We build feed and indexing units for a large maker of electronics assembly lines, and need an AC servo motor to drive them. Our customer reopens prices every year, so the motor must start at €120 ex works or less and leave room to save 3% a year without new approvals. The axes are horizontal and need no holding brake. At power-on the machine must know the rotor's angle without moving, and there must be no battery to replace.

The motor bolts to a painted aluminium plate of 250 x 250 x 6 mm, in air of up to 40 °C, and runs at rated load all day. A guard closes the space behind it, so both cables run forward. A fitter must be able to change the motor without pulling cables through the machine. The units are hosed down; our machine covers the front face inside the pilot.

The amplifier is fixed: 200 V three-phase, 5.3 A continuous, 16.6 A peak, with 5 V and an RS-485 pair. So are the cables: 7 mm with four AWG 18 cores, and 6 mm with five AWG 28 cores.

The maker is an electric-motor firm with machining, press, winding and assembly shops, and regular suppliers of forgings, mouldings, castings, sintered parts, profiles, sheet metal, gears and electronics.

| Target | Value |
|---|---|
| Volume | 50,000 a year |
| Output | 750 W: 2.39 N m at 3,000 rpm |
| Peak torque, top speed | 7.16 N m, 6,000 rpm |
| Shaft loads | 392 N radial, 20 mm before the face; 147 N axial |
| Flange | 80 mm square, pilot 70 h7 x 3, four M6 on a 90 mm circle |
| Shaft | plain 16 h6 for its outer 30 mm, ending 40 mm before the face |
| Angle | absolute in one turn, 17 bits or finer |
| Length behind face | 130 mm at most |
| Height above shaft axis, without cables | 62 mm at most |
| Mass without cables | 2.6 kg at most |
| Protection | IP65, front covered |
| Pull on either cable | 30 N |

---

**What the amplifier and the machine leave open**

750 W at 3,000 rpm is 750 / 314 = 2.39 N m. The amplifier fixes the current and the voltage, and the flange fixes the width. I can choose the magnetic circuit, the way heat leaves and the length, up to 130 mm.

Four M6 heads must fit inside the 80 mm square and be turned from behind. The body therefore has a flute along each corner, starting 25.5 mm from the axis. A 10 mm bolt head clears its sides by 1.3 mm. Between the flutes there is room for a 74 mm stator with about 3 mm of frame over it at the flats and 1.6 mm at the flutes.

**Winding the teeth before the ring is closed**

I take a permanent-magnet rotor with eight poles inside twelve teeth, with a 40 mm bore and a 42 mm stack. Rated torque then asks for a shear of 2.39 / (2π x 0.02² x 0.042) = 23 kPa at the bore, which I accept for a closed motor without a fan.

A one-piece stator ring would be simpler to stack. But the slots open only 1.6 mm at the bore, and a nozzle laying 0.83 mm wire would have under 0.4 mm each side for its wall and clearance. So the ring is divided into twelve T-shaped segments of 0.5 mm electrical steel, bonded as they leave the die. Each is wound in the open, then slid to its neighbour along a keyhole tongue. 

**Forty turns, between two limits**

At 40 turns a tooth and four coils a phase, I estimate 0.53 N m/A cold and 0.49 warm.

- At 6,000 rpm the cold motor induces 0.53 x 628 / √3 = 192 V between phases. With 44 turns it would be 211 V, above the supply.
- Warm, rated torque takes 2.39 / 0.49 = 4.9 A before friction. With 36 turns it would be 5.4 A, above the amplifier's 5.3 A.

A phase has 160 turns of about 0.117 m in 0.8 mm wire, or about 0.66 ohm with its links. At 5.3 A and warm, the copper loses 3 x 5.3² x 0.66 x 1.4 = 78 W.

**A rotor that runs smoothly at 6,000 rpm**

Twelve teeth and eight poles cog 24 times a turn, once every 15°. The magnets stand in two rows offset by 7.5°, half that period, so the main ripple of one row opposes the other's. One lamination serves both rows: its key lies 3.75° off, and the second pack is turned over.

Each 5.7 g magnet pulls outward with 0.0057 x 0.0177 x 628² = 40 N at top speed. Epoxy holds it at 40 / 244 = 0.16 MPa, of several MPa when hot, and an aramid wrap backs the epoxy. The wrapped rotor measures 39.1 mm, which leaves a 0.45 mm air gap.

**Taking the heat out through the frame**

The frame is a 6063 extrusion, bored and shrunk on the stator. A die-cast tube 64.5 mm long would need 1.25° of draft, or 1.4 mm at one end, in a wall that is 1.6 mm at its thinnest. The extrusion has none, and needs no casting die.

The bore is 0.1 mm tight. At 180 °C it opens by about 0.28 mm, so the stator drops in. At 100 °C about 0.03 mm of grip is left, less 0.015 mm for the bore's tolerance and the stator's own, which is still to be set. Epoxy round the coil ends carries their heat outward. I estimate 100 °C at the housing and 120 °C in the winding on the customer's plate, still to be tested. At 100 °C a touch burns, so a yellow hot-surface sign, 20 mm wide, is glued to the frame's top beside the cables, where a fitter reaches for the plugs. A sign holds no hand back, so the machine's guard must also keep hands off the motor's sides and the plate that cools it, yet let air through. That need is missed, and the model has no such guard: its openings and its distance from the motor have to be worked out with the customer. The heat test has to run inside that guard, which may cost continuous torque.

**Shaft and bearings under 392 N**

The bearings' centres are 77.5 mm apart, and the load acts 29.5 mm ahead of the front one. That bearing carries 392 x 107 / 77.5 = 541 N, the rear one 149 N. Forward thrust and about 70 N of spring preload add 217 N along the axis, so it works at about 0.56 x 541 + 1.9 x 217 = 715 N. A 6204 rated at about 12.7 kN then has a fatigue life near 31,000 hours at 3,000 rpm. The rear one is a 6202. Both have non-contact seals and grease for life, but at about 100 °C the grease may fail before the steel, so its life has to be worked out.

The C45 shaft sees 392 x 29.5 / 785 = 15 MPa of bending under the front bearing, and 9 MPa of shear in its 16 mm end at peak torque. Tripled for notches, they combine to √(45² + 3 x 27²) = 65 MPa, of about 250 MPa that C45 bears in rotating bending.

The front outer ring is clamped by a steel retainer. The rear ring slides, pressed forward by a wave washer. No nut holds the front inner ring against rearward thrust, only its press fit. Its smallest interference of 8 µm gives about 21 MPa over 785 mm², or some 2 kN at a friction of 0.12, against 147 N.

**Knowing the angle at power-on**

An incremental disc would need a homing move, which the brief rules out. I choose one 20-bit optical chip that lights a glass disc and reads an absolute track by reflection. With light source and reader in one part on one board, it also costs less to assemble than a lamp and detector on opposite sides.

The disc sits on a stainless 420 hub, drawn onto a 1:10 taper by one M3 screw. A taper has no play, but 0.01 mm in diameter moves the disc 0.1 mm. The two ground and turned tapers together allow about 0.12 mm either way. The chip reads from 1 to 2 mm, and I set 1.5 mm. Rearward thrust takes another 0.2 mm; whether the 0.18 mm left covers the castings' and carrier's tolerances is to be worked out.

**Cables that unplug, in a motor that is hosed**

Fixed leads through glands would be cheapest, but the fitter would have to pull them out of the machine. So two plugs stand on the top, both with their outlets forward.

- The power plug has four separate noses at uneven pitch, so it enters only one way round. The earth pin stands 1.8 mm higher than the phases, closing first and opening last.
- The signal plug has one D-shaped nose.
- Each plug squeezes a beaded rubber gasket round its socket. Steel spacers stop the screws from crushing it.
- A ring crimped on each jacket takes the cable's pull. In the power plug it bears on a moulded wall; in the signal plug it bears on the rubber bush, which is glued into the hood.

Each of the three housing joints has a spigot with a 1 mm O-ring squeezed by 20%, and a dowel that clocks it. All screw holes of these joints lie outside the O-rings.

**Tooling for 50,000 a year**

The brackets and the encoder cover are die-cast in A380, then machined at their seats, joints, windows and holes. Milling the two brackets from block would take about 0.8 kg of aluminium for an estimated 0.3 kg of parts, which the price cannot carry. Casting asks for draft, round roots and 0.5 mm of stock on turned faces. The cut edges of front bracket and frame are still drawn sharp and must be broken by 0.25 mm.

The laminations, the retainer and the balance rings are stamped. Plugs and sockets are moulded in flame-retardant PBT-GF30. The end insulators and the encoder's carrier are PPS-GF40. Bearings, magnets, contacts, O-rings and screws are bought.

**Inner connections, assembly and service**

All 24 wire ends are soldered to a ring-shaped board behind the coils, which makes the series links and the star. Three spring clips on it take the phase pins as the rear bracket closes, so no loose motor leads lie near the rotor.

The order is: wind the segments, close the ring, solder and test, shrink on the frame, pot. The rotor, with its bearings and the front bracket, goes in from the front under a jig. Then come the rear bracket, four M4 x 85 screws, carrier, hub, disc, board, cover, hot-surface sign and plugs.

Plugs and encoder board can be changed. A new board must have the poles' angle stored again. The potted stator cannot be repaired.

**Check against the brief**

| Target | Verdict |
|---|---|
| Volume | Tooling is chosen for 50,000 a year |
| 2.39 N m, 750 W | To be tested; 4.9 A before friction, of 5.3 A. A bright plate radiates less and would lower the continuous torque; the guard may too |
| 7.16 N m peak | To be tested; I estimate 7.3 N m at 16.6 A, a thin margin |
| 6,000 rpm | To be tested; 192 V of 200 V leaves little torque there |
| Shaft loads | Shaft holds, 65 of 250 MPa; bearing fatigue 31,000 hours, grease life open; the front bracket's 2.5 mm web is to be tested |
| Flange and shaft | Met; 80 mm square, pilot 70 h7 x 3, four 7 mm holes on 90 mm; 16 h6 over 34 mm, 30 asked |
| Angle | Met, 20 bits for 17 asked, no battery |
| Length | Met, 115 of 130 mm |
| Height | Met, 55.5 of 62 mm over the power plug |
| Mass | Met, 2.3 of 2.6 kg |
| IP65 | To be tested |
| Cable pull | To be tested; the signal cable depends on the glue round its bush |
| Price | Not costed, so neither €120 nor 3% a year without new approvals is shown; both need a priced parts list; the extruded frame, castings and the one-chip encoder serve it |

Two more weak spots stay open. There is no shaft seal, so the motor depends on the machine's cover, whose sealing the customer must confirm. And rearward thrust above the wave washer's preload, about 70 N, moves the shaft by the bearing's play, up to an estimated 0.2 mm. I must ask whether the feed unit bears that; if not, the washer has to press with over 147 N.

design.py (build123d, millimetres) builds the pieces and their assembly, and ends with product, the parts list, where each made piece names the folder of its shop programs. Its other words: bodies: what moves as one, the first standing still; joins: how the copies of a body hold; joints: a tree, each at 0 in the pose drawn; cables: drawn only; order: each copy with the way it comes from, and how far; show: about six seconds of the product at work; stands: false if it is held, hung or bolted down; mounted: what a wall, door or bench holds; in_place: wound, tied or threaded where it sits; carries: the load of its use; yearly: how many are made in a year; spec: the ratings, loads, sizes and flows of such a product; drives: what moves each axis; tools: tool points with their payload; tolerances: datums, sizes and fits that matter, by piece. Part 1 of 3:

FILE: design.py
"""AC servo motor: 750 W, 200 V class, 80 mm flange, 12 teeth, 8 poles, absolute optical encoder.

Pieces on the motor's axis are built along z, which runs from the mounting face to the rear; y is up.
The plugs and their sockets are built upright, x to the right and y to the rear.
"""

import math

from build123d import *


# Mounting face: 80 mm servo flange with a 70 h7 pilot and four M6 bolts on PCD 90
SQUARE, FLANGE_T, FLANGE_R = 80, 8, 6
BOLT_CIRCLE, BOLT_HOLE = 90, 7
PILOT_D, PILOT_H, PILOT_BORE = 69.98, 3, 66.6
PILOT_BAND = (-0.01, 0.02)  # 70 h7 on the size as drawn
FACE_FLOOR, FLOOR_R = 2.3, 1
BOSS_D, BOSS_R, BOSS_STEP_D, BOSS_STEP = 50, 2, 42, 0.6
RECESS_D, RECESS_DEEP, SHAFT_OPENING = 30, 2, 22.5
FACE_SCREW_R, FACE_SCREW_ANGLE = 29, 90

# Body: seams behind the mounting face, and the fluted square that all four sections share
FRAME_AT, REAR_AT, COVER_AT, BODY_END = 15, 79.5, 98, 115
FRAME_L, REAR_L, COVER_L = REAR_AT - FRAME_AT, COVER_AT - REAR_AT, BODY_END - COVER_AT
FLUTE_AT, FLUTE_R, EDGE_R = 25.5, 6, 2
LOBE_R = 41  # each corner has two lobes: one for a body screw, one for a cover screw
BODY_SCREW_ANGLE, BODY_SCREW_SEAT = 30, 93
COVER_SCREW_ANGLE, COVER_SCREW_SEAT = 60, 110
RELIEF_R, SEAM_BEVEL, COVER_EDGE_R = 4, 0.5, 1
TOP = SQUARE / 2
SIGN_AT, SIGN_R, SIGN_CORNER, SIGN_T = (-12.5, 36), 10, 1.3, 0.1  # hot-surface sign on the frame's top, beside the cables

# Screws: clearance hole and pitch by size; all but the earth screw carry a locking patch
CLEARANCE = {2.5: 2.9, 3: 3.4, 4: 4.5}
PITCH = {2: 0.4, 2.5: 0.45, 3: 0.5, 4: 0.7}
BODY_THREAD, EARTH_THREAD = 8.5, 6  # tapped depths
BOARD_THREAD, HUB_THREAD = 6.5, 7  # tapped depths
POWER_THREAD, POWER_DRILL, SIGNAL_THREAD = 3.1, 3.7, 3.6  # blind, so that no plug screw passes a seal
LOCK_WASHER_D, LOCK_WASHER_BORE, LOCK_WASHER_T = 6.2, 3.1, 0.8  # DIN 127 B for M3

# Dowels, ISO 2338: one clocks each joint of the housing, and a short one under the power plug clocks the stator
DOWEL, DOWEL_R, DOWEL_ANGLE, DOWEL_DEEP = (2.5, 8), 40, 248, 5
DOWEL_TIGHT, DOWEL_FREE = 2.48, 2.55  # pressed into the brackets, free in frame and cover
DOWEL_DRILL, CHIP_ROOM = 2.3, 0.7  # the hole before it is reamed
STATOR_KEY, STATOR_KEY_AT, STATOR_KEY_HOLE, KEY_GROOVE_W = (2, 4), (4.5, 68), 2.02, 2.1

# Castings and mouldings
STOCK, DRAFT, CORE_DRAFT, CAST_R = 0.5, 1.25, 3, 1.2  # machining stock, draft, root radius
MOULD_DRAFT, LEAD_IN = 1, 0.3
EDGE_BREAK = 0.25  # still to be put on the cut edges of front bracket and frame that a hand meets; they are drawn sharp
WALL_R, RIB_R = 0.8, 0.4  # inside corners of mouldings: between walls, and at the roots of ribs and noses
GATE_ROOM = 0.5  # left free before a gate for its vestige

# Spigots with grooves for ISO 3601 O-rings of 1 mm cord
SPIGOT_H, SPIGOT_PLAY, CORD = 3.5, 0.04, 1
GROOVE_AT, GROOVE_W, GROOVE_DEEP = 1, 1.4, 0.78
FRAME_FRONT_BORE, FRAME_BORE, COVER_BORE = 73, 73.9, 70
SPIGOT_BORE, COVER_SPIGOT_BORE = 69, 65

# Bearings: 6204 clamped at the front, 6202 floating on a wave washer at the rear; seats m5 and H7, and clearance C3 to suit them
FRONT_BEARING, FRONT_BEARING_AT = (20, 7.9, 47, 14), 2.5  # bore, ball, outside, width
REAR_BEARING, REAR_BEARING_AT = (15, 6, 35, 11), 81.5
BALL_PLAY, BEARING_SEAL_T = 0.03, 1
BEARING_FIT, RING_RELIEF_D, RING_RELIEF = 0.01, 40, 1.3
FRONT_SEAT_BAND, REAR_SEAT_BAND = (-0.002, 0.007), (-0.003, 0.005)  # 20 m5 and 15 m5 on the sizes as drawn
RETAINER_AT, CLAMP_GAP = FRONT_BEARING_AT + FRONT_BEARING[3], 0.25  # the face screws take 0.45 N m
RETAINER_T, RETAINER_D, RETAINER_BORE, RETAINER_LOBE = 3, 53, 41, 4.5
WAVE_D, WAVE_BORE, WAVE_T, WAVE_H, WAVE_DRAWN = 34.6, 28, 0.4, 1.5, 1.8
SHIM_D, SHIM_BORE, SHIM_T = 34.8, 25, 0.3
WAVE_AT = REAR_BEARING_AT + REAR_BEARING[3]
REAR_WALL_AT = WAVE_AT + WAVE_H + SHIM_T

# Insides of the castings
FRONT_BOSS_D, FRONT_RIB_W, FRONT_WEB_AT, BAY_R = 54, 6, 4.8, 1.8
LOBE_POCKET_D, COVER_POCKET_DEEP, REAR_POCKET_DEEP, PIN_DRAFT = 5.2, 10, 14, 2
REAR_BOSS_D, RIB_W, RIB_AT = 42, 3, 87
POST_R, POST_D, POST_ANGLE, EARTH_ANGLE = 24.5, 7, 45, 135
COVER_ROOM_D, COVER_WALL, COVER_MOUTH = 69, 2.5, 4

SHAFT_D, SHAFT_OUT, COLLAR_OUT, ROOT_R, TIP_CHAMFER = 16, 40, 4.5, 1, 0.5
CENTRE_DRILL, CENTRE_CONE, CENTRE_DEEP = 3.15, 6.7, 7  # DIN 332 A centre hole
SHOULDER_D, CORE_SEAT_D, NECK_D, TAIL_D = 26, 21.96, 19, 12
CORE_SEAT_END, TAIL_END, SHAFT_END, TAIL_CONE = 74, 95, 102.3, 4
TAPER_D, TAPER = 9, 1 / 10  # centres and drives the encoder's hub without play
SHAFT_GAUGE_AT, HUB_GAUGE_AT = 98.4, 99.25  # each taper is gauged at its middle; their sizes set the disc's height
KEYWAY_W, KEYWAY_DEEP, UNDERCUT_W, UNDERCUT_DEEP = 3, 1.2, 1.5, 0.25

# Stator: twelve segments, each a stack of laminations that bond in the die; keyhole tongues lock them into a ring
TEETH, STACK_AT, STACK_L, SHEET_T = 12, 28, 42, 0.5
STATOR_D, STATOR_BORE, TOOTH_W, SHOE_W = 74, 40, 6.2, 8.8  # 0.1 tight in the frame, and still 0.03 at 100 C
SHOE_AT, YOKE_AT, SLOT_R = 21, 32.3, 0.4
TONGUE_AT, TONGUE_R, TONGUE_OUT, TONGUE_PLAY = 35.2, 0.8, 0.45, 0.02
PEG_AT, PEG_HOLE, PEG_L = 34.4, 2, 2
SHEETS, STACK_END = round(STACK_L / SHEET_T), STACK_AT + STACK_L

# Insulation: the liners run past the iron and lap over the insulators; a strip in each slot parts the phases
LINER_T, LINER_SHOE, LINER_YOKE, LINER_LAP = 0.25, 5.3, 8.3, 2
LINER_L, SEPARATOR_AT, SEPARATOR_W = STACK_L + 2 * LINER_LAP, 27.5, 11
DRUM_R, COIL_IN, COIL_OUT = TOOTH_W / 2 + LINER_T, SHOE_AT + LINER_T, YOKE_AT - LINER_T
DRUM_CORNER, DRUM_WALL = 1, 1.1
GUIDE_H, INNER_GUIDE_W, OUTER_GUIDE_W, OUTER_GUIDE_R = 7.2, 10.2, 14.4, 34
FOOT_R, FOOT_T, POST_PEG_D, POST_PEG_H, POST_PEG_AT = 36, 1.2, 1.2, 1, 33

# Winding: 40 turns a tooth in four layers, four coils a phase, in star; 0.53 N m/A cold and 0.49 hot, 0.66 ohm a phase
WIRE, ENAMEL, WIRE_PITCH = 0.8, 0.015, 0.86
LAYERS = [(0, 11.5), (11, 0.5), (1.5, 11.5), (11, 5)]  # first and last place, in pitches from the shoe
WIRE_START, WIRE_END = (20.55, -DRUM_R - WIRE_PITCH / 2), (20.55, 1.5)  # each end is pinched in a slot of the inner guide
WIRE_SLOT_AT, WIRE_JOG, WIRE_BEND_R, WIRE_TAIL = 3.2, 30, 1, 9.2
LINK_BOARD_AT, LINK_BOARD_D, LINK_BOARD_BORE, BOARD_T = STACK_END + GUIDE_H, 67, 38, 1.6
WIRE_HOLE, CLIP_HOLE, CLIP_LEG, CLIP_Y = 1.2, 1.6, 1.4, 27.6
CLIP_BASE, CLIP_T, CLIP_GRIP, CLIP_FLARE = (2.8, 3.6), 0.3, 0.15, 1.3  # a clip on the board takes each phase pin
POTTING_BORE, POTTING_CAP_D, POTTING_CAP_BORE, POTTING_CAP = 41.6, 68.4, 37.4, 1.5  # the cap covers the board's joints

# Rotor: two rows of eight loaf magnets, skewed against cogging; 0.45 mm air gap; the core is keyed and bonded to the shaft
POLES, SKEW, CORE_D, CORE_BORE = 8, 7.5, 32, 22
CORE_RIB_W, CORE_RIB_H, CORE_RIB_R, KEY_PLAY, KEY_H = 0.8, 0.5, 0.25, 0.1, 1
MAGNET_D, MAGNET_ARC, CROWN_R, MAGNET_BOND, BOND, WRAP_T = 38.7, 41.4, 10, 0.1, 0.02, 0.18
RING_D, RING_BORE, RING_T, RING_HOLE, RING_HOLE_R = 37, 22, 2, 2.5, 14.75
ROW_L = STACK_L / 2

# Encoder: one chip lights the disc and reads its absolute and fine tracks by reflection, so the rotor's angle is known at power-on.
# The chip reads at 1 to 2 mm and up to 0.4 off its track; rated thrust moves the disc 0.2, and the wave washer goes solid at 1.1.
CARRIER_AT, CARRIER_PILOT, CARRIER_T, CARRIER_D = 97.2, 20, 1.5, 42
CARRIER_PEG_D, CARRIER_PEG_R, CARRIER_PEG_HOLE, CARRIER_PEG_DEEP, LUG_W = 2, 22, 2.05, 1.7, 3.4
DISC_AT, DISC_D, DISC_BORE, DISC_T, TRACK_R = 103.2, 36, 12, 1, 14.5
READ_GAP, READ_HEAD, READ_ANGLE = 1.5, (5, 5, 0.9), 270
HUB_AT, HUB_D, HUB_FLANGE_D, HUB_FLANGE_T, HUB_GAP = 95.6, 13, 20, 1.3, 0.3
HUB_SPIGOT_D, HUB_SPIGOT_H = 11.5, 1.2  # room to centre the disc, and for an elastic bond
READ_HEAD_AT = DISC_AT + DISC_T + READ_GAP
ENCODER_BOARD_AT = READ_HEAD_AT + READ_HEAD[2]
ENCODER_BOARD_D, ENCODER_BOARD_BORE = 57, 8
HEADER, HEADER_AT, HEADER_PITCH = (11.25, 6.1, 2), (-14.5, 13), 1.5  # Pico-Lock, five ways
LEAD_PLUG, LEAD_GRIP = (9, 3, 1.5), 0.04

# Plugs: size and place on the top, screws, cable outlet
GASKET_T, BEAD_W, BEAD_H = 0.8, 0.7, 0.25  # the bead is squeezed 24%
GASKET_INSET, GASKET_GRIP = 0.2, 0.15  # a gasket is stretched over its plug's noses and spacers, and stays on them
HOOD_WALL, HOOD_RIM, INSIDE_R, INSERT_T, INSERT_PLAY, COLUMN_D = 1.6, 1.2, 0.6, 1.5, 0.1, 5.2
SPACER_D, SPACER_BORE, SPACER_HOLE, SPACER_FLANGE = 3.2, 2.2, 3.3, (4.4, 1.5)  # the plug screws clamp these, not the rubber
POWER_PLUG, POWER_PLUG_AT, POWER_PLUG_R = (28, 22, 14.7), (0, 77), 2
EAR_H, EAR_END, NOSE_W, NOSE_BEVEL, POWER_TOP_R, POWER_SHOULDER_R = 7.2, 2.5, 16, 2.3, 0.8, 5.8
EAR_CORNER_R = 1
POWER_SCREWS, POWER_OUTLET, POWER_CABLE = [(-11, -2.5), (11, -2.5)], (0, 7.2), 7
ENCODER_PLUG, ENCODER_PLUG_AT, ENCODER_PLUG_R = (20, 15, 14.2), (14, 107.5), 1.8
ENCODER_SCREWS, ENCODER_OUTLET, ENCODER_CABLE = [(-6.5, -3), (6.5, 3)], (5, 8.9), 6
SPOUT_D, SPOUT_L, BAND_D, BAND_L, HEAD_SINK, ENCODER_TOP_R = 9.4, 8, 8.6, 1.8, 2, 1
SPOUT_COLLAR_D, SPOUT_COLLAR_L = 11.2, 3
ENCODER_COLUMN_D = 6.4  # keeps a full wall round the sunk screw heads
POWER_BUSH, ENCODER_BUSH, BUSH_GRIP = (9, 3.3), (7.4, 8), 0.4  # diameter and length
CRIMP_T, CRIMP_L, CRIMP_FLANGE_D = 0.5, 2.5, 9  # a ring on each jacket takes the cable's pull
CRADLE_W, CRADLE_H, CRADLE_T, CRADLE_PLAY, CORE_NOTCH = 12.2, 10.4, 1.4, 0.1, 4.6  # traps the power cable's ring both ways
CRADLE_POCKET_W, POCKET_R = 10, 0.7
SLEEVE_D, SLEEVE_L = 7, 15

# Sockets and contacts: the pins stand sunk in wells, which the plug's noses enter first; the uneven pattern keys each plug
POWER_SOCKET, POWER_SOCKET_TOP, POWER_SOCKET_Y = (23.4, 6.4, 9.6), (25.4, 6.4), 6.7
ENCODER_SOCKET, ENCODER_SOCKET_TOP = (7.2, 9.4, 7.2), (7.2, 11)
SOCKET_R, SOCKET_LEDGE, SOCKET_PLAY, WINDOW_DEEP = 1.5, 1.5, 0.05, 12
POWER_WAYS = [(-8.5, 0), (-3.1, 0), (2.3, 0), (8.5, 0)]  # U, V, W, earth
SIGNAL_WAYS = [(-1.1, -2.2), (-1.1, 0), (-1.1, 2.2), (1.1, 1.1), (1.1, -1.1)]  # 5 V, 0 V, shield, data pair
POWER_PIN, SIGNAL_PIN = (2, 2.4, 2.8), (0.6, 1, 1.3)  # pin, its barrel, its contact's seat
POWER_WELL, SIGNAL_WELL, WELL_CLEAR, NOSE_PLAY = 7.2, 5.2, 0.2, 0.1  # depths of the wells, room under and round a nose
NOSE_WALL, TOWER_H, CONTACT_END, CONTACT_SEAT, BARB = 0.8, 2.6, 2.5, 3, 0.04
SIGNAL_SEAT_BAND = (-0.035, 0.03)  # so that every signal contact's barb bites
CONTACT_FLOAT = 0.15  # each power contact floats that far to every side, and so finds its pin
POWER_ENTRY, SIGNAL_ENTRY = (2.6, 0.15), (0.8, 0.3)  # the hole for the pin in a nose's tip, and its funnel
CONTACT_COLLAR_D, CONTACT_COLLAR_T, CONTACT_LIFT = 3.6, 0.5, 0.3  # its collar lies between a tower of the insert and a rib of the hood
KEEPER_W, KEEPER_AT = 1, 1  # that rib, and its distance behind the contact's axis
POWER_CONTACT_END = TOWER_H + CONTACT_COLLAR_T
POWER_SUNK, SIGNAL_SUNK = 1.5, 0.8  # the contacts' mouths inside their noses, out of a finger's reach
PHASE_TIP, EARTH_TIP, SIGNAL_TIP = 2.5, 0.7, 1.5  # below the motor's top: earth closes first and opens last
PHASE_TAIL, PIN_TAIL, LUG_T, LUG_L = 5, 1.8, 0.8, 9
GATE_AT, GATE_POCKET_W = 5.5, 3  # an insert's gate lies that far off its middle, and faces a pocket in the hood's rim
POWER_INSERT_GATE = (GATE_AT, HOOD_RIM + INSERT_PLAY - POWER_PLUG[1] / 2)
ENCODER_INSERT_GATE = (-GATE_AT, ENCODER_PLUG[1] / 2 - HOOD_RIM - INSERT_PLAY)
POWER_SOCKET_GATE = (POWER_SOCKET_TOP[0] / 2 + SOCKET_PLAY - GATE_ROOM, 0)  # a socket's gate lies on the end of its shorter ledge
ENCODER_SOCKET_GATE = (0, ENCODER_SOCKET_TOP[1] / 2 + SOCKET_PLAY - GATE_ROOM)
POWER_PIN_AT = POWER_PLUG_AT[1] + POWER_SOCKET_Y
CLIP_SPOTS = [(-x, CLIP_Y) for x, _ in POWER_WAYS[:3]]

BOTTOM = (Align.CENTER, Align.CENTER, Align.MIN)
UNDER = (Align.CENTER, Align.CENTER, Align.MAX)


def polar(radius, angle):
    return radius * math.cos(math.radians(angle)), radius * math.sin(math.radians(angle))


def lean(height, angle):
    return height * math.tan(math.radians(angle))


def level(shape, z):
    """The edges of a shape that lie flat at height z."""
    return shape.edges().filter_by(lambda e: abs(e.bounding_box().min.Z - z) + abs(e.bounding_box().max.Z - z) < 1e-3)


def creases(shape, *floors):
    """The edges of a shape where two faces meet at an angle, but for those that lie flat at these heights."""
    flat, normals = {edge for z in floors for edge in level(shape, z)}, {}
    for face in shape.faces():
        for edge in face.edges():
            normals.setdefault(edge, []).append(face.normal_at(edge @ 0.5))
    return [edge for edge, sides in normals.items() if edge not in flat and sides[0].get_angle(sides[-1]) > 20]


def half_section(points):
    """The sketch of a turned shape, from (radius, z) or (radius, z, corner radius)."""
    with BuildSketch(Plane.XZ) as section:
        Polygon(*[p[:2] for p in points], align=None)
        for r, z, corner in (p for p in points if len(p) > 2):
            fillet(section.vertices().sort_by_distance((r, z, 0))[0], corner)
    return section.sketch


def spigot(bore, root, way):
    """Outline of a spigot for that bore from root to tip, with O-ring groove and lead-in."""
    r = (bore - SPIGOT_PLAY) / 2
    steps = [(0, 0), (0, GROOVE_AT), (GROOVE_DEEP, GROOVE_AT), (GROOVE_DEEP, GROOVE_AT + GROOVE_W),
             (0, GROOVE_AT + GROOVE_W), (0, SPIGOT_H - 2 * LEAD_IN), (LEAD_IN, SPIGOT_H)]
    return [(r - inward, root + way * along) for inward, along in steps]


def drill_depth(size, thread):
    return thread + 2 * PITCH[size]


def tapped_hole(size, thread):
    """A blind tapped hole down from z = 0, with the drill's point."""
    core, deep = (size - PITCH[size]) / 2, drill_depth(size, thread)
    with BuildPart() as hole:
        revolve(half_section([(0, 0), (size / 2, 0), (size / 2, -thread), (core, -thread), (core, -deep), (0, -deep - lean(core, 20))]), Axis.Z)
    return hole.part


def dowel_hole(size):
    """A blind reamed hole down from z = 0, with room for chips and the drill's point."""
    core, deep = DOWEL_DRILL / 2, DOWEL_DEEP + CHIP_ROOM
    with BuildPart() as hole:
        revolve(half_section([(0, 0), (size / 2, 0), (size / 2, -DOWEL_DEEP), (core, -DOWEL_DEEP), (core, -deep), (0, -deep - lean(core, 20))]), Axis.Z)
    return hole.part


def dowel_spot(z, way):
    """The dowel's place on a joint face at z that looks to the rear (1) or to the front (-1)."""
    return Location((*polar(DOWEL_R, DOWEL_ANGLE), z), (90 - 90 * way, 0, 0))


def ring(outside, bore, height):
    with BuildPart() as part:
        with BuildSketch():
            Circle(outside / 2)
            Circle(bore / 2, mode=Mode.SUBTRACT)
        extrude(amount=height)
    return part.part


def body_section(z=0, top_stock=0):
    """The square with its four corner flutes, which leave room for the mounting bolts."""
    with BuildSketch(Plane.XY.offset(z)) as section:
        with Locations((0, top_stock / 2)):
            Rectangle(SQUARE, SQUARE + top_stock)
        with GridLocations(2 * FLUTE_AT + SQUARE, 2 * FLUTE_AT + SQUARE, 2, 2):
            RectangleRounded(SQUARE, SQUARE, FLUTE_R, mode=Mode.SUBTRACT)
        fillet(section.vertices().filter_by(lambda v: max(abs(v.X), abs(v.Y)) > TOP - 1), EDGE_R)
    return section.sketch


def drafted(face, height, angle):
    """A face drawn along its normal, its sides leaning in by the angle."""
    with BuildPart() as prism:
        extrude(face, amount=height)
        draft([side for side in prism.faces() if abs(side.normal_at().Z) < 0.5], Plane(face), angle)
    return prism.part


def core_pocket(face, depth):
    """The room that a die's core leaves along the face's normal: drafted, with a round root."""
    with BuildPart() as room:
        add(drafted(face, depth, CORE_DRAFT))
        fillet(level(room.part, (face.center() + face.normal_at() * depth).Z), CAST_R)
    return room.part


def lobe_pocket(plane, depth):
    with BuildSketch(plane) as mouth:
        Circle(LOBE_POCKET_D / 2)
    return core_pocket(mouth.sketch.face(), depth)


def core_pin(drill, depth):
    """A tapered hole cast down from z = 0, which that drill opens."""
    with BuildPart() as pin:
        Cone(drill / 2 - 0.1 - lean(depth, PIN_DRAFT), drill / 2 - 0.1, depth, align=UNDER)
    return pin.part


def facing_front(z):
    return Plane((0, 0, z), x_dir=(1, 0, 0), z_dir=(0, 0, -1))


def top_plane(x, z):
    """A plane on the body's top, set like an upright plug that stands x to the right."""
    return Plane((-x, TOP, z), x_dir=(-1, 0, 0), z_dir=(0, 1, 0))


def socket_window(size, top):
    """The milled window for a socket, with a ledge at each end."""
    with BuildPart() as window:
        for (length, width), depth in ((size[:2], WINDOW_DEEP), (top, SOCKET_LEDGE)):
            with BuildSketch():
                RectangleRounded(length + 2 * SOCKET_PLAY, width + 2 * SOCKET_PLAY, SOCKET_R + SOCKET_PLAY)
            extrude(amount=-depth)
    return window.part


# ---------------------------------------------------------------- housing

def front_casting():
    """The front bracket as it leaves the die; z = 0 is the mounting face."""
    face, boss_end, spigot_end = -PILOT_H - STOCK, RETAINER_AT - CLAMP_GAP + STOCK, FRAME_AT + SPIGOT_H + STOCK
    seat, floor = FRONT_BEARING[2] / 2 - STOCK, FACE_FLOOR - STOCK
    pilot, rim, boss = PILOT_D / 2 + STOCK, PILOT_BORE / 2 - STOCK, BOSS_D / 2 + STOCK
    recess, opening = RECESS_D / 2 - STOCK, SHAFT_OPENING / 2 - STOCK
    recess_floor, relief = -PILOT_H + RECESS_DEEP - STOCK, FRONT_BEARING_AT - RING_RELIEF + STOCK
    with BuildPart() as casting:
        with BuildSketch(Plane.XY.offset(-STOCK)):
            RectangleRounded(SQUARE, SQUARE, FLANGE_R)
        extrude(amount=FLANGE_T + STOCK, taper=DRAFT)
        extrude(body_section(-STOCK), amount=FRAME_AT + 2 * STOCK, taper=DRAFT)
        revolve(half_section([(0, face), (pilot, face), (pilot + 0.2, -STOCK), (FRAME_FRONT_BORE / 2 + STOCK + 0.2, FRAME_AT + STOCK),
                              (FRAME_FRONT_BORE / 2 + STOCK, spigot_end), (0, spigot_end)]), Axis.Z)
        revolve(half_section([(boss - 0.2, face), (boss + 0.2, floor, CAST_R), (rim - 0.2, floor, CAST_R), (rim + 0.2, face)]), Axis.Z, mode=Mode.SUBTRACT)
        revolve(half_section([(0, face), (recess + 0.1, face), (recess - 0.1, recess_floor, 0.8), (opening, recess_floor), (opening - 0.3, relief),
                              (RING_RELIEF_D / 2 - 1.5, relief), (RING_RELIEF_D / 2 - STOCK, FRONT_BEARING_AT + STOCK),
                              (seat - 0.35, FRONT_BEARING_AT + STOCK, 0.8), (seat + 0.25, boss_end), (SPIGOT_BORE / 2 - STOCK - 0.1, boss_end),
                              (SPIGOT_BORE / 2 - STOCK + 0.1, spigot_end), (0, spigot_end)]), Axis.Z, mode=Mode.SUBTRACT)
        with BuildSketch(facing_front(boss_end), mode=Mode.PRIVATE) as bays:
            Circle(SPIGOT_BORE / 2 - STOCK - 0.1)
            Circle(FRONT_BOSS_D / 2, mode=Mode.SUBTRACT)
            with PolarLocations(FACE_SCREW_R, 3, -FACE_SCREW_ANGLE):
                Rectangle(FACE_SCREW_R, FRONT_RIB_W, mode=Mode.SUBTRACT)
            fillet(bays.vertices().filter_by(lambda v: abs(v.Y) > 1), BAY_R)
        add([core_pocket(bay, boss_end - FRONT_WEB_AT) for bay in bays.sketch.faces()], mode=Mode.SUBTRACT)
        with PolarLocations(LOBE_R, 4, COVER_SCREW_ANGLE):
            add(lobe_pocket(facing_front(FRAME_AT + STOCK), FRAME_AT + STOCK - FRONT_WEB_AT), mode=Mode.SUBTRACT)
        with Locations((0, 0, FLANGE_T)), PolarLocations(BOLT_CIRCLE / 2, 4, 45):
            add(core_pin(BOLT_HOLE - STOCK, FLANGE_T + STOCK), mode=Mode.SUBTRACT)
        with Locations((0, 0, FRAME_AT + STOCK)), PolarLocations(LOBE_R, 4, BODY_SCREW_ANGLE):
            add(core_pin(4 - PITCH[4], FRAME_AT + STOCK - FRONT_WEB_AT + 1), mode=Mode.SUBTRACT)
        with Locations((0, 0, boss_end)), PolarLocations(FACE_SCREW_R, 3, FACE_SCREW_ANGLE):
            add(core_pin(CLEARANCE[3], boss_end - FRONT_WEB_AT), mode=Mode.SUBTRACT)
    return casting.part


def front_profile():
    """What lathe and mill leave of the front bracket, as (radius, z) round its section."""
    seat, boss_end, step = (FRONT_BEARING[2] + BEARING_FIT) / 2, RETAINER_AT - CLAMP_GAP, -PILOT_H + BOSS_STEP
    recess_floor, relief = -PILOT_H + RECESS_DEEP, FRONT_BEARING_AT - RING_RELIEF
    return [(SHAFT_OPENING / 2, recess_floor), (RECESS_D / 2, recess_floor), (RECESS_D / 2, -PILOT_H + LEAD_IN), (RECESS_D / 2 + LEAD_IN, -PILOT_H),
            (BOSS_STEP_D / 2, -PILOT_H), (BOSS_STEP_D / 2, step), (BOSS_D / 2, step, BOSS_R), (BOSS_D / 2, FACE_FLOOR, FLOOR_R),
            (PILOT_BORE / 2, FACE_FLOOR, FLOOR_R), (PILOT_BORE / 2, -PILOT_H), (PILOT_D / 2 - LEAD_IN, -PILOT_H), (PILOT_D / 2, -PILOT_H + LEAD_IN),
            (PILOT_D / 2, 0), (SQUARE, 0), (SQUARE, FRAME_AT), *spigot(FRAME_FRONT_BORE, FRAME_AT, 1),
            (SPIGOT_BORE / 2, FRAME_AT + SPIGOT_H), (SPIGOT_BORE / 2, boss_end), (seat + STOCK, boss_end), (seat, boss_end - STOCK),
            (seat, FRONT_BEARING_AT), (RING_RELIEF_D / 2, FRONT_BEARING_AT), (RING_RELIEF_D / 2, relief), (SHAFT_OPENING / 2, relief)]


def make_front_bracket():
    with BuildPart() as bracket:
        add(front_casting())
        revolve(half_section(front_profile()), Axis.Z, mode=Mode.INTERSECT)
        with PolarLocations(BOLT_CIRCLE / 2, 4, 45):
            Hole(BOLT_HOLE / 2)
        with PolarLocations(FACE_SCREW_R, 3, FACE_SCREW_ANGLE):
            Hole(CLEARANCE[3] / 2)
        with Locations((0, 0, FRAME_AT)), PolarLocations(LOBE_R, 4, BODY_SCREW_ANGLE):
            add(tapped_hole(4, BODY_THREAD), mode=Mode.SUBTRACT)
        with Locations(dowel_spot(FRAME_AT, 1)):
            add(dowel_hole(DOWEL_TIGHT), mode=Mode.SUBTRACT)
    return bracket.part


def frame_section(bore):
    with BuildSketch() as section:
        add(body_section())
        Circle(bore / 2, mode=Mode.SUBTRACT)
        with PolarLocations(LOBE_R, 4, BODY_SCREW_ANGLE):
            Circle(CLEARANCE[4] / 2, mode=Mode.SUBTRACT)
    return section.sketch


def make_frame():
    """An extrusion, bored to a shoulder that the stator stops on."""
    front, rear, shoulder = FRAME_FRONT_BORE / 2, FRAME_BORE / 2, STACK_AT - FRAME_AT
    with BuildPart() as frame:
        extrude(frame_section(FRAME_FRONT_BORE), amount=FRAME_L)
        revolve(half_section([(0, 0), (front + LEAD_IN, 0), (front, 2 * LEAD_IN), (front, shoulder), (rear, shoulder),
                              (rear, FRAME_L - 2 * LEAD_IN), (rear + LEAD_IN, FRAME_L), (0, FRAME_L)]), Axis.Z, mode=Mode.SUBTRACT)
        with Locations(top_plane(POWER_PLUG_AT[0], POWER_PLUG_AT[1] - FRAME_AT)), Locations(*POWER_SCREWS):
            Hole(1, POWER_THREAD)
            Hole((2 - PITCH[2]) / 2, POWER_DRILL)
        with Locations(top_plane(STATOR_KEY_AT[0], STATOR_KEY_AT[1] - FRAME_AT)):
            Hole(STATOR_KEY_HOLE / 2, STATOR_KEY[1])
        with Locations(dowel_spot(0, -1), dowel_spot(FRAME_L, 1)):
            add(dowel_hole(DOWEL_FREE), mode=Mode.SUBTRACT)
    return frame.part


def rear_casting():
    """The rear bracket as it leaves the die; z = 0 is its face on the frame."""
    front, back, end = -SPIGOT_H - STOCK, REAR_L + STOCK, REAR_L + SPIGOT_H + STOCK
    boss_end, wall, rib, floor = (z - REAR_AT for z in (REAR_BEARING_AT - STOCK, REAR_WALL_AT, RIB_AT, CARRIER_AT + STOCK))
    room, seat, boss = SPIGOT_BORE / 2, REAR_BEARING[2] / 2 - STOCK, REAR_BOSS_D / 2
    screw = Vector(polar(LOBE_R, BODY_SCREW_ANGLE))
    with BuildPart() as casting:
        extrude(body_section(-STOCK, STOCK + 0.2), amount=back + STOCK, taper=DRAFT)
        chamfer(level(casting.part, back), SEAM_BEVEL + STOCK)
        revolve(half_section([(0, front), (FRAME_BORE / 2 + STOCK, front), (FRAME_BORE / 2 + STOCK + 0.2, -STOCK),
                              (COVER_BORE / 2 + STOCK + 0.2, back), (COVER_BORE / 2 + STOCK, end), (0, end)]), Axis.Z)
        revolve(half_section([(0, front), (room + 0.2, front), (room - 0.4, rib), (boss, rib), (boss - 0.3, boss_end), (seat + 0.25, boss_end),
                              (seat - 0.35, wall - STOCK, 0.8), (CARRIER_PILOT / 2 - STOCK + 0.15, wall - STOCK), (CARRIER_PILOT / 2 - STOCK - 0.15, floor),
                              (COVER_SPIGOT_BORE / 2 - STOCK - 0.15, floor, 0.8), (COVER_SPIGOT_BORE / 2 - STOCK + 0.15, end), (0, end)]),
                Axis.Z, mode=Mode.SUBTRACT)
        with BuildSketch(Plane.XY.offset(rib), mode=Mode.PRIVATE) as bays:
            Circle(room - 0.4)
            Circle(boss, mode=Mode.SUBTRACT)
            with PolarLocations(POST_R, 4, POST_ANGLE):
                Rectangle(POST_R, RIB_W, mode=Mode.SUBTRACT)
                Rectangle(POST_D, POST_D, align=(Align.MAX, Align.CENTER), mode=Mode.SUBTRACT)
                Circle(POST_D / 2, mode=Mode.SUBTRACT)
            corners = [v for v in bays.vertices() if min(abs(v.X), abs(v.Y)) > 1]
            fillet([v for v in corners if abs(Vector(v).length - math.hypot(POST_R, POST_D / 2)) > 0.01], BAY_R)
        add([core_pocket(bay, wall - rib) for bay in bays.sketch.faces()], mode=Mode.SUBTRACT)
        with BuildSketch(Plane.XY.offset(BODY_SCREW_SEAT - REAR_AT), mode=Mode.PRIVATE) as relief:
            Polygon(screw, screw + polar(12, -BODY_SCREW_ANGLE), screw + (0, 12), align=None)
            offset(amount=RELIEF_R)
        with PolarLocations(0, 4):
            add(extrude(relief.sketch, amount=REAR_L, taper=-CORE_DRAFT, mode=Mode.PRIVATE), mode=Mode.SUBTRACT)
        with Locations((0, 0, BODY_SCREW_SEAT - REAR_AT)), PolarLocations(LOBE_R, 4, BODY_SCREW_ANGLE):
            add(core_pin(CLEARANCE[4], BODY_SCREW_SEAT - REAR_AT + STOCK), mode=Mode.SUBTRACT)
        with PolarLocations(LOBE_R, 4, COVER_SCREW_ANGLE):
            add(lobe_pocket(Plane.XY.offset(-STOCK), REAR_POCKET_DEEP + STOCK), mode=Mode.SUBTRACT)
    return casting.part


def rear_profile():
    """What the lathe leaves of the rear bracket, as (radius, z) round its section."""
    boss_end, wall, floor = (z - REAR_AT for z in (REAR_BEARING_AT, REAR_WALL_AT, CARRIER_AT))
    seat, pilot, cast = (REAR_BEARING[2] + BEARING_FIT) / 2, CARRIER_PILOT / 2, REAR_BOSS_D / 2 + 2
    return [(pilot, wall), (seat, wall), (seat, boss_end + STOCK), (seat + STOCK, boss_end), (cast, boss_end), (cast, -SPIGOT_H),
            *spigot(FRAME_BORE, 0, -1)[::-1], (SQUARE, 0), (SQUARE, REAR_L), *spigot(COVER_BORE, REAR_L, 1),
            (COVER_SPIGOT_BORE / 2, REAR_L + SPIGOT_H), (COVER_SPIGOT_BORE / 2, floor), (pilot + LEAD_IN, floor), (pilot, floor - LEAD_IN)]


def make_rear_bracket():
    with BuildPart() as bracket:
        add(rear_casting())
        revolve(half_section(rear_profile()), Axis.Z, mode=Mode.INTERSECT)
        split(bisect_by=top_plane(0, 0), keep=Keep.BOTTOM)
        with Locations(top_plane(POWER_PLUG_AT[0], POWER_PIN_AT - REAR_AT)):
            add(socket_window(POWER_SOCKET, POWER_SOCKET_TOP), mode=Mode.SUBTRACT)
        with PolarLocations(LOBE_R, 4, BODY_SCREW_ANGLE):
            Hole(CLEARANCE[4] / 2)
        with Locations((0, 0, REAR_L)), PolarLocations(LOBE_R, 4, COVER_SCREW_ANGLE):
            Hole(1.5, REAR_L - REAR_POCKET_DEEP + 1)
        with Locations((0, 0, CARRIER_AT - REAR_AT)), PolarLocations(POST_R, 2, POST_ANGLE):
            add(tapped_hole(2.5, BOARD_THREAD), mode=Mode.SUBTRACT)
        with Locations(Location((*polar(POST_R, EARTH_ANGLE), RIB_AT - REAR_AT), (180, 0, 0))):
            add(tapped_hole(3, EARTH_THREAD), mode=Mode.SUBTRACT)
        with Locations(dowel_spot(0, -1), dowel_spot(REAR_L, 1)):
            add(dowel_hole(DOWEL_TIGHT), mode=Mode.SUBTRACT)
        with Locations((*polar(CARRIER_PEG_R, READ_ANGLE), CARRIER_AT - REAR_AT)):
            Hole(CARRIER_PEG_HOLE / 2, CARRIER_PEG_DEEP)
    return bracket.part


def cover_casting():
    """The encoder cover as it leaves the die; z = 0 is its rim."""
    screw, outline = Vector(polar(LOBE_R, COVER_SCREW_ANGLE)), body_section(SEAM_BEVEL, STOCK + 0.2)
    with BuildPart() as casting:
        extrude(outline, amount=COVER_L - SEAM_BEVEL, taper=DRAFT)
        fillet(level(casting.part, COVER_L), COVER_EDGE_R)
        extrude(-outline.face(), amount=SEAM_BEVEL + STOCK, taper=45)
        with BuildSketch(Plane.XY.offset(-STOCK), mode=Mode.PRIVATE) as room:
            Circle(COVER_ROOM_D / 2)
        add(core_pocket(room.sketch.face(), COVER_L - COVER_WALL + STOCK), mode=Mode.SUBTRACT)
        with PolarLocations(LOBE_R, 4, BODY_SCREW_ANGLE):
            add(lobe_pocket(Plane.XY.offset(-STOCK), COVER_POCKET_DEEP + STOCK), mode=Mode.SUBTRACT)
        with Locations((0, 0, COVER_SCREW_SEAT - COVER_AT)), PolarLocations(LOBE_R, 4, COVER_SCREW_ANGLE):
            add(core_pin(CLEARANCE[3], COVER_SCREW_SEAT - COVER_AT + STOCK), mode=Mode.SUBTRACT)
        with BuildSketch(Plane.XY.offset(COVER_SCREW_SEAT - COVER_AT), mode=Mode.PRIVATE) as relief:
            Polygon(screw, screw + (12, 0), screw + (0, 12), align=None)
            offset(amount=RELIEF_R - 0.6)
        with PolarLocations(0, 4):
            add(extrude(relief.sketch, amount=COVER_L, taper=-CORE_DRAFT, mode=Mode.PRIVATE), mode=Mode.SUBTRACT)
    return casting.part


def make_encoder_cover():
    mouth = COVER_BORE / 2
    with BuildPart() as cover:
        add(cover_casting())
        revolve(half_section([(0, -1), (SQUARE, -1), (SQUARE, 0), (mouth + LEAD_IN, 0), (mouth, 2 * LEAD_IN), (mouth, COVER_MOUTH), (0, COVER_MOUTH)]),
                Axis.Z, mode=Mode.SUBTRACT)
        split(bisect_by=top_plane(0, 0), keep=Keep.BOTTOM)
        with PolarLocations(LOBE_R, 4, COVER_SCREW_ANGLE):
            Hole(CLEARANCE[3] / 2)
        with Locations(top_plane(ENCODER_PLUG_AT[0], ENCODER_PLUG_AT[1] - COVER_AT)):
            add(socket_window(ENCODER_SOCKET, ENCODER_SOCKET_TOP), mode=Mode.SUBTRACT)
            with Locations(*ENCODER_SCREWS):
                add(tapped_hole(2, SIGNAL_THREAD), mode=Mode.SUBTRACT)
        with Locations(dowel_spot(0, -1)):
            add(dowel_hole(DOWEL_FREE), mode=Mode.SUBTRACT)
    return cover.part


def retainer_outline():
    with BuildSketch() as outline:
        Circle(RETAINER_D / 2)
        with PolarLocations(FACE_SCREW_R, 3, FACE_SCREW_ANGLE):
            Circle(RETAINER_LOBE)
        fillet(outline.vertices().filter_by(lambda v: abs(v.Y) > 1), RETAINER_LOBE)
    return outline.sketch


def make_bearing_retainer():
    with BuildPart() as retainer:
        extrude(retainer_outline(), amount=RETAINER_T)
        Hole(RETAINER_BORE / 2)
        with PolarLocations(FACE_SCREW_R, 3, FACE_SCREW_ANGLE):
            Hole(1.5)
    return retainer.part


def make_warning_sign():
    """A hot-surface sign of yellow film; its black print is drawn as openings, which show the black frame."""
    wave = [(0.5 * math.sin(math.radians(45 * k)), 0.65 * k - 2.4) for k in range(9)]
    with BuildPart() as sign:
        with BuildSketch():
            Polygon(*[polar(SIGN_R, angle) for angle in (90, 210, 330)], align=None)
            offset(amount=SIGN_CORNER)
            with Locations((0, -3.9)):
                Rectangle(9, 1, mode=Mode.SUBTRACT)
            with Locations((-2.6, 0), (0, 0), (2.6, 0)):
                Polygon(*[(x + 0.4, y) for x, y in wave], *[(x - 0.4, y) for x, y in wave[::-1]], align=None, mode=Mode.SUBTRACT)
        extrude(amount=SIGN_T)
    return sign.part


# ---------------------------------------------------------------- stator

def make_stator_lamination():
    """One T-shaped sheet of a segment: the tooth along x, a tongue on one side of the yoke, a groove on the other, a keyway in its back."""
    half = 180 / TEETH
    with BuildPart() as sheet:
        with BuildSketch() as outline:
            with Locations((YOKE_AT, 0)):
                Rectangle(STATOR_D, STATOR_D, align=(Align.MIN, Align.CENTER))
            Rectangle(YOKE_AT, TOOTH_W, align=(Align.MIN, Align.CENTER))
            Rectangle(SHOE_AT, SHOE_W, align=(Align.MIN, Align.CENTER))
            fillet(outline.vertices().filter_by(lambda v: abs(abs(v.Y) - TOOTH_W / 2) < 1e-3), SLOT_R)
            Polygon((0, 0), polar(STATOR_D, -half), polar(STATOR_D, half), align=None, mode=Mode.INTERSECT)
            Circle(STATOR_D / 2, mode=Mode.INTERSECT)
            Circle(STATOR_BORE / 2, mode=Mode.SUBTRACT)
            with PolarLocations(TONGUE_AT, 1, half), Locations((0, TONGUE_OUT)):
                Circle(TONGUE_R)
            with PolarLocations(TONGUE_AT, 1, -half), Locations((0, TONGUE_OUT)):
                Circle(TONGUE_R + TONGUE_PLAY, mode=Mode.SUBTRACT)
            with Locations((TOP, STATOR_KEY_AT[0])):
                Rectangle(2 * (STATOR_KEY[1] + KEY_PLAY), KEY_GROOVE_W, mode=Mode.SUBTRACT)
            with Locations((PEG_AT, 0)):
                Circle(PEG_HOLE / 2, mode=Mode.SUBTRACT)
        extrude(amount=SHEET_T)
    return sheet.part


def make_slot_liner():
    """A film channel on one side of a tooth."""
    side, bend = TOOTH_W / 2, 2 * LINER_T
    with BuildPart() as liner:
        with BuildSketch():
            with Locations(((SHOE_AT + YOKE_AT) / 2, side)):
                RectangleRounded(YOKE_AT - SHOE_AT, 20, bend, align=(Align.CENTER, Align.MIN))
            with Locations(((SHOE_AT + YOKE_AT) / 2, DRUM_R)):
                RectangleRounded(COIL_OUT - COIL_IN, 20, bend - LINER_T, align=(Align.CENTER, Align.MIN), mode=Mode.SUBTRACT)
            Polygon((SHOE_AT, 0), (YOKE_AT, 0), (YOKE_AT, LINER_YOKE), (COIL_OUT - 1, LINER_YOKE), (COIL_IN + 1, LINER_SHOE), (SHOE_AT, LINER_SHOE),
                    align=None, mode=Mode.INTERSECT)
        extrude(amount=LINER_L / 2, both=True)
    return liner.part


def make_phase_separator():
    """A film strip between the two coils of a slot, lying flat; x runs outward."""
    with BuildPart() as strip:
        with BuildSketch():
            Rectangle(SEPARATOR_W, LINER_L)
        extrude(amount=LINER_T)
    return strip.part


def separator_place():
    """A separator's place beside its tooth, from the middle of the stack."""
    return Rot(0, 0, 180 / TEETH) * Pos(SEPARATOR_AT, LINER_T / 2) * Rot(90, 0, 0)


def insulator_body():
    """The end of a tooth: a drum between two coil guides, flush with the iron where the liners lap over it."""
    with BuildPart() as body:
        with BuildSketch(Plane.YZ.offset(SHOE_AT - 0.3)):
            RectangleRounded(2 * DRUM_R, 2 * (LINER_LAP + DRUM_CORNER), DRUM_CORNER)
            Rectangle(TOOTH_W, GUIDE_H, align=(Align.CENTER, Align.MIN), mode=Mode.INTERSECT)
        extrude(amount=YOKE_AT - SHOE_AT + 0.6)
        with BuildSketch():
            Rectangle(SHOE_AT, INNER_GUIDE_W, align=(Align.MIN, Align.CENTER))
            Circle(STATOR_BORE / 2, mode=Mode.SUBTRACT)
            Rectangle(SHOE_AT - 3, INNER_GUIDE_W, align=(Align.MIN, Align.CENTER), mode=Mode.SUBTRACT)
        extrude(amount=GUIDE_H, taper=MOULD_DRAFT / 2)
        for radius, height in ((OUTER_GUIDE_R, GUIDE_H), (FOOT_R, FOOT_T)):
            with BuildSketch():
                with Locations((YOKE_AT, 0)):
                    Rectangle(FOOT_R, OUTER_GUIDE_W, align=(Align.MIN, Align.CENTER))
                Circle(radius, mode=Mode.INTERSECT)
            extrude(amount=height, taper=MOULD_DRAFT / 2)
        with Locations((POST_PEG_AT, 0, GUIDE_H)):
            Cone(POST_PEG_D / 2, POST_PEG_D / 2 - 0.1, POST_PEG_H, align=BOTTOM)
    return body.part


def make_insulator():
    """Hollow underneath, with a peg into the stack, one for the board, and a slot that holds each end of the wire."""
    with BuildPart() as insulator:
        add(insulator_body())
        with BuildSketch():
            with Locations(((SHOE_AT + YOKE_AT) / 2, 0)):
                RectangleRounded(YOKE_AT - SHOE_AT - DRUM_WALL, TOOTH_W - 2 * DRUM_WALL, SLOT_R)
        extrude(amount=LINER_LAP + DRUM_CORNER - DRUM_WALL, taper=MOULD_DRAFT, mode=Mode.SUBTRACT)
        with BuildSketch(Plane.XY.offset(WIRE_SLOT_AT)):
            with Locations(WIRE_START, WIRE_END):
                Rectangle(4 * WIRE, WIRE)
        extrude(amount=GUIDE_H, taper=-MOULD_DRAFT / 2, mode=Mode.SUBTRACT)
        with Locations((PEG_AT, 0, 0)):
            Cone(PEG_HOLE / 2 - 0.15, PEG_HOLE / 2 - 0.05, PEG_L, align=UNDER)
    return insulator.part


def wire_at(layer, place):
    """Middle of the wire: along the tooth, out from its middle, and at the coil's end; then the radius of its bend there."""
    build = WIRE_PITCH * (layer + 0.5)
    return COIL_IN + WIRE_PITCH * (place + 0.5), DRUM_R + build, LINER_L / 2 + DRUM_CORNER + build, DRUM_CORNER + build


def wire_runs():
    """Each pass along the tooth, on one side and the other in turn: its layer and its place."""
    return [(layer, first + math.copysign(k / 2, last - first)) for layer, (first, last) in enumerate(LAYERS) for k in range(round(2 * abs(last - first)) + 1)]


def wire_corners():
    """The wire's corners from its start to its end, each with its radius and the nozzle's step along the tooth; z = 0 is the middle of the stack."""
    runs, slot, tip = [wire_at(*run) for run in wire_runs()], STACK_L / 2 + WIRE_SLOT_AT, STACK_L / 2 + WIRE_TAIL
    jog = lean(runs[0][0] - WIRE_START[0], 90 - WIRE_JOG)
    corners = [((*WIRE_START, tip), 0, 0), ((*WIRE_START, slot + jog), WIRE_BEND_R, 0), ((runs[0][0], WIRE_START[1], slot), WIRE_BEND_R, 0)]
    for k, ((x, y, _, radius), (next_x, next_y, z, next_radius)) in enumerate(zip(runs, runs[1:])):
        way, step = 1 if k % 2 else -1, (next_x - x) / 2
        corners += [((x, way * y, way * z), radius, step), ((x + step, -way * next_y, way * z), next_radius, step)]
    x, y, z, _ = runs[-1]
    corners += [((x, y, z), 2 * WIRE_BEND_R, step), ((x + step, WIRE_END[1], z), WIRE_BEND_R, 0), ((*WIRE_END, z), WIRE_BEND_R, 0), ((*WIRE_END, tip), 0, 0)]
    return [(Vector(corner), radius, Vector(step, 0)) for corner, radius, step in corners]


def wire_bends():
    """Each bend of the wire: where it starts and ends, the headings before and after, its radius and its step."""
    corners = wire_corners()
    for (before, _, last_step), (corner, radius, step), (after, _, _) in zip(corners, corners[1:], corners[2:]):
        into, away = (corner - before - last_step).normalized(), (after - corner - step).normalized()
        reach = lean(radius, into.get_angle(away) / 2)
        yield corner - into * reach, corner + step + away * reach, into, away, radius, step


def make_coil():
    """The winding of one tooth, both wire ends at the rear."""
    first, *_, last = (corner for corner, _, _ in wire_corners())
    with BuildPart() as coil:
        with BuildLine():
            here = first
            for start, end, into, away, radius, _ in wire_bends():
                handle = 4 / 3 * lean(radius, into.get_angle(away) / 4)
                Line(here, start)
                Bezier(start, start + into * handle, end - away * handle, end)
                here = end
            Line(here, last)
        with BuildSketch(Plane(first)):
            Circle(WIRE / 2 + ENAMEL)
        sweep()
    return coil.part


def winding_room(ends):
    """The room that a coil takes with its liners and separator; z = 0 is the middle of the stack."""
    with BuildPart() as room:
        for layer, places in enumerate(LAYERS):
            (first, out, end, radius), last = wire_at(layer, min(places)), wire_at(layer, LAYERS[0][1])[0]
            with BuildSketch(Plane.YZ.offset(first - WIRE_PITCH * 0.6)):
                RectangleRounded(2 * out + WIRE_PITCH * 1.1, 2 * end + WIRE_PITCH * 1.1, radius + WIRE_PITCH * 0.55)
            extrude(amount=last - first + WIRE_PITCH * 1.2)
        with Locations(Rot(), Rot(180, 0, 0)):
            add(make_slot_liner())
        with Locations(separator_place()):
            add(make_phase_separator())
        if ends:
            corners = [corner for corner, _, _ in wire_corners()]
            with BuildSketch(Plane.XY.offset(STACK_L / 2)):
                for a, b in (corners[1:3], corners[-4:-2], corners[-3:-1]):
                    SlotCenterPoint(((a.X + b.X) / 2, (a.Y + b.Y) / 2), (b.X, b.Y), WIRE_HOLE)
            extrude(amount=GUIDE_H)
            with Locations(WIRE_START, WIRE_END):
                Cylinder(WIRE_HOLE / 2, STACK_L + 2 * WIRE_TAIL)
    return room.part

def potting(bore, cap, ends):
    # Resin round the coil ends on one side of the stack; the one pour also fills the slots and the gaps between the turns
    rim, clear = REAR_AT - SPIGOT_H - STACK_END - 0.3, RING_T + 1
    with BuildPart() as resin:
        revolve(half_section([(POTTING_BORE / 2, 0), (bore / 2 - BOND, 0), (bore / 2 - BOND, rim), (POTTING_CAP_D / 2, rim), (POTTING_CAP_D / 2, cap),
                              *([(POTTING_CAP_BORE / 2, cap), (POTTING_CAP_BORE / 2, clear), (POTTING_BORE / 2, clear)] if ends else [(POTTING_BORE / 2, cap)])]),
                Axis.Z)
        with PolarLocations(0, TEETH):
            add(insulator_body(), mode=Mode.SUBTRACT)
            with Locations((0, 0, -STACK_L / 2)):
                add(winding_room(ends), mode=Mode.SUBTRACT)
    return resin.solids().sort_by(SortBy.VOLUME)[-1]


def make_front_potting():
    return potting(FRAME_FRONT_BORE, GUIDE_H - 0.05, ends=False)


def make_rear_potting():
    """Poured over the soldered board; the potting tool keeps a pocket free round each clip."""
    with BuildPart() as resin:
        add(potting(FRAME_BORE, GUIDE_H + BOARD_T + POTTING_CAP, ends=True))
        with Locations((0, 0, GUIDE_H)):
            add(ring(LINK_BOARD_D, LINK_BOARD_BORE, BOARD_T), mode=Mode.SUBTRACT)
            with Locations(*CLIP_SPOTS):
                Box(CLIP_BASE[0] + 0.6, CLIP_BASE[1] + 0.6, GUIDE_H, align=BOTTOM, mode=Mode.SUBTRACT)
    return resin.part


def make_connection_board():
    """The ring that links the coils; notches in its rim sit on the insulators' pegs."""
    with BuildPart() as board:
        with BuildSketch():
            Circle(LINK_BOARD_D / 2)
            Circle(LINK_BOARD_BORE / 2, mode=Mode.SUBTRACT)
            with PolarLocations(0, TEETH):
                with Locations((POST_PEG_AT + 1, 0)):
                    SlotCenterToCenter(2, POST_PEG_D + 0.2, mode=Mode.SUBTRACT)
                with Locations(WIRE_START, WIRE_END):
                    Circle(WIRE_HOLE / 2, mode=Mode.SUBTRACT)
            with Locations(*CLIP_SPOTS):
                Circle(CLIP_HOLE / 2, mode=Mode.SUBTRACT)
        extrude(amount=BOARD_T)
    return board.part


def make_phase_clip():
    """Stands on the board, open to the rear: a phase pin slides in sideways as the rear bracket goes home."""
    base, throat, pin = CLIP_BASE[0] / 2, POWER_PIN[0] / 2 - CLIP_GRIP, POWER_PIN_AT - LINK_BOARD_AT - BOARD_T
    inside = [(base - CLIP_T, CLIP_T), (throat, pin - 0.6), (throat, pin + 0.5), (base - CLIP_T + 0.1, pin + CLIP_FLARE)]
    with BuildPart() as clip:
        with BuildSketch(Plane.XZ):
            Polygon((0, 0), (base, 0), *[(x + CLIP_T, z) for x, z in inside], *inside[::-1], (0, CLIP_T), align=None)
            mirror(about=Plane.YZ)
        extrude(amount=CLIP_BASE[1] / 2, both=True)
        Cylinder(CLIP_LEG / 2, BOARD_T, align=UNDER)
    return clip.part


# ---------------------------------------------------------------- rotor

def taper_r(z):
    return (TAPER_D - TAPER * (z - TAIL_END)) / 2


def shaft_profile():
    """The shaft from tip to tail as (radius, z); each ground seat ends in an undercut."""
    out, front, shoulder, core = SHAFT_D / 2, (FRONT_BEARING[0] + BEARING_FIT) / 2, SHOULDER_D / 2, CORE_SEAT_D / 2
    neck, rear, tail = NECK_D / 2, (REAR_BEARING[0] + BEARING_FIT) / 2, TAIL_D / 2

    def undercut(r, z, way):
        return [(r - UNDERCUT_DEEP, z), (r - UNDERCUT_DEEP, z + way * UNDERCUT_W), (r, z + way * UNDERCUT_W)][::way]

    def step_down(r, z):
        return [(r, z - STOCK), (r - STOCK, z)]

    return [(out - TIP_CHAMFER, -SHAFT_OUT), (out, TIP_CHAMFER - SHAFT_OUT), (out, -COLLAR_OUT, ROOT_R),
            (front - TIP_CHAMFER, -COLLAR_OUT), (front, TIP_CHAMFER - COLLAR_OUT), *undercut(front, RETAINER_AT, -1),
            (shoulder, RETAINER_AT), (shoulder, STACK_AT - RING_T), (core, STACK_AT - RING_T), *step_down(core, CORE_SEAT_END),
            (neck, CORE_SEAT_END), (neck, REAR_BEARING_AT), *undercut(rear, REAR_BEARING_AT, 1), *step_down(rear, WAVE_AT + 1),
            (tail, WAVE_AT + 1), (tail, TAIL_END), (taper_r(TAIL_END), TAIL_END), *step_down(taper_r(SHAFT_END - STOCK), SHAFT_END)]


def make_shaft():
    """z = 0 lies in the mounting face."""
    drill, cone = CENTRE_DRILL / 2, CENTRE_CONE / 2
    centre = [(0, -SHAFT_OUT + CENTRE_DEEP + lean(drill, 20)), (drill, -SHAFT_OUT + CENTRE_DEEP), (drill, -SHAFT_OUT + lean(cone - drill, 60)), (cone, -SHAFT_OUT)]
    with BuildPart() as shaft:
        revolve(half_section([*centre, *shaft_profile(), (0, SHAFT_END)]), Axis.Z)
        with BuildSketch(Plane.YZ.offset(CORE_SEAT_D / 2 - KEYWAY_DEEP)):
            with Locations((0, (STACK_AT + CORE_SEAT_END + KEYWAY_W) / 2)):
                SlotCenterToCenter(CORE_SEAT_END + KEYWAY_W - STACK_AT, KEYWAY_W, rotation=90)
        extrude(amount=2 * KEYWAY_DEEP, mode=Mode.SUBTRACT)
        with Locations((0, 0, SHAFT_END)):
            add(tapped_hole(3, HUB_THREAD), mode=Mode.SUBTRACT)
            Cone(0, TAIL_CONE / 2, lean(TAIL_CONE / 2, 60), align=UNDER, mode=Mode.SUBTRACT)
    return shaft.part


def make_rotor_lamination():
    """Its key lies half the skew off a pole, so the second pack, turned over, gives the whole skew."""
    with BuildPart() as sheet:
        with BuildSketch():
            Circle(CORE_D / 2)
            with PolarLocations(CORE_D / 2, POLES, SKEW / 2 + 180 / POLES):
                RectangleRounded(2 * CORE_RIB_H, CORE_RIB_W, CORE_RIB_R)
            Circle(CORE_BORE / 2, mode=Mode.SUBTRACT)
            with Locations((CORE_BORE / 2, 0)):
                RectangleRounded(2 * KEY_H, KEYWAY_W - KEY_PLAY, CORE_RIB_R)
        extrude(amount=SHEET_T)
    return sheet.part


def make_balance_ring():
    """Bonded to the shaft at each end of the core; its holes take the balancing putty."""
    with BuildPart() as plate:
        add(ring(RING_D, RING_BORE, RING_T))
        with PolarLocations(RING_HOLE_R, TEETH):
            Hole(RING_HOLE / 2)
    return plate.part


def make_magnet():
    with BuildPart() as magnet:
        with BuildSketch():
            with Locations((MAGNET_D / 2 - CROWN_R, 0)):
                Circle(CROWN_R)
            Polygon((0, 0), polar(MAGNET_D, -MAGNET_ARC / 2), polar(MAGNET_D, MAGNET_ARC / 2), align=None, mode=Mode.INTERSECT)
            Circle(CORE_D / 2 + MAGNET_BOND, mode=Mode.SUBTRACT)
        extrude(amount=ROW_L)
    return magnet.part


def make_magnet_bond():
    """The film of adhesive between the core and one row of magnets."""
    with BuildPart() as film:
        for over, mode in ((MAGNET_BOND, Mode.ADD), (0, Mode.SUBTRACT)):
            with BuildSketch():
                Circle(CORE_D / 2 + over)
                with PolarLocations(CORE_D / 2, POLES, 180 / POLES):
                    RectangleRounded(2 * (CORE_RIB_H + over), CORE_RIB_W + 2 * over, CORE_RIB_R + over)
            extrude(amount=ROW_L, mode=mode)
    return film.part


def make_rotor_wrap():
    """Tape drawn taut over the crowns of one row."""
    with BuildPart() as wrap:
        for over, mode in ((BOND + WRAP_T, Mode.ADD), (BOND, Mode.SUBTRACT)):
            with BuildSketch():
                RegularPolygon(MAGNET_D / 2 - CROWN_R, POLES)
                offset(amount=CROWN_R + over)
            extrude(amount=ROW_L, mode=mode)
    return wrap.part


def make_inner_ring(size):
    bore, ball, outside, width = size
    track = (bore + outside) / 4
    with BuildPart() as race:
        add(ring(2 * track - 0.62 * ball, bore, width))
        with Locations((0, 0, width / 2)):
            Torus(track, ball / 2 + BALL_PLAY, mode=Mode.SUBTRACT)
    return race.part
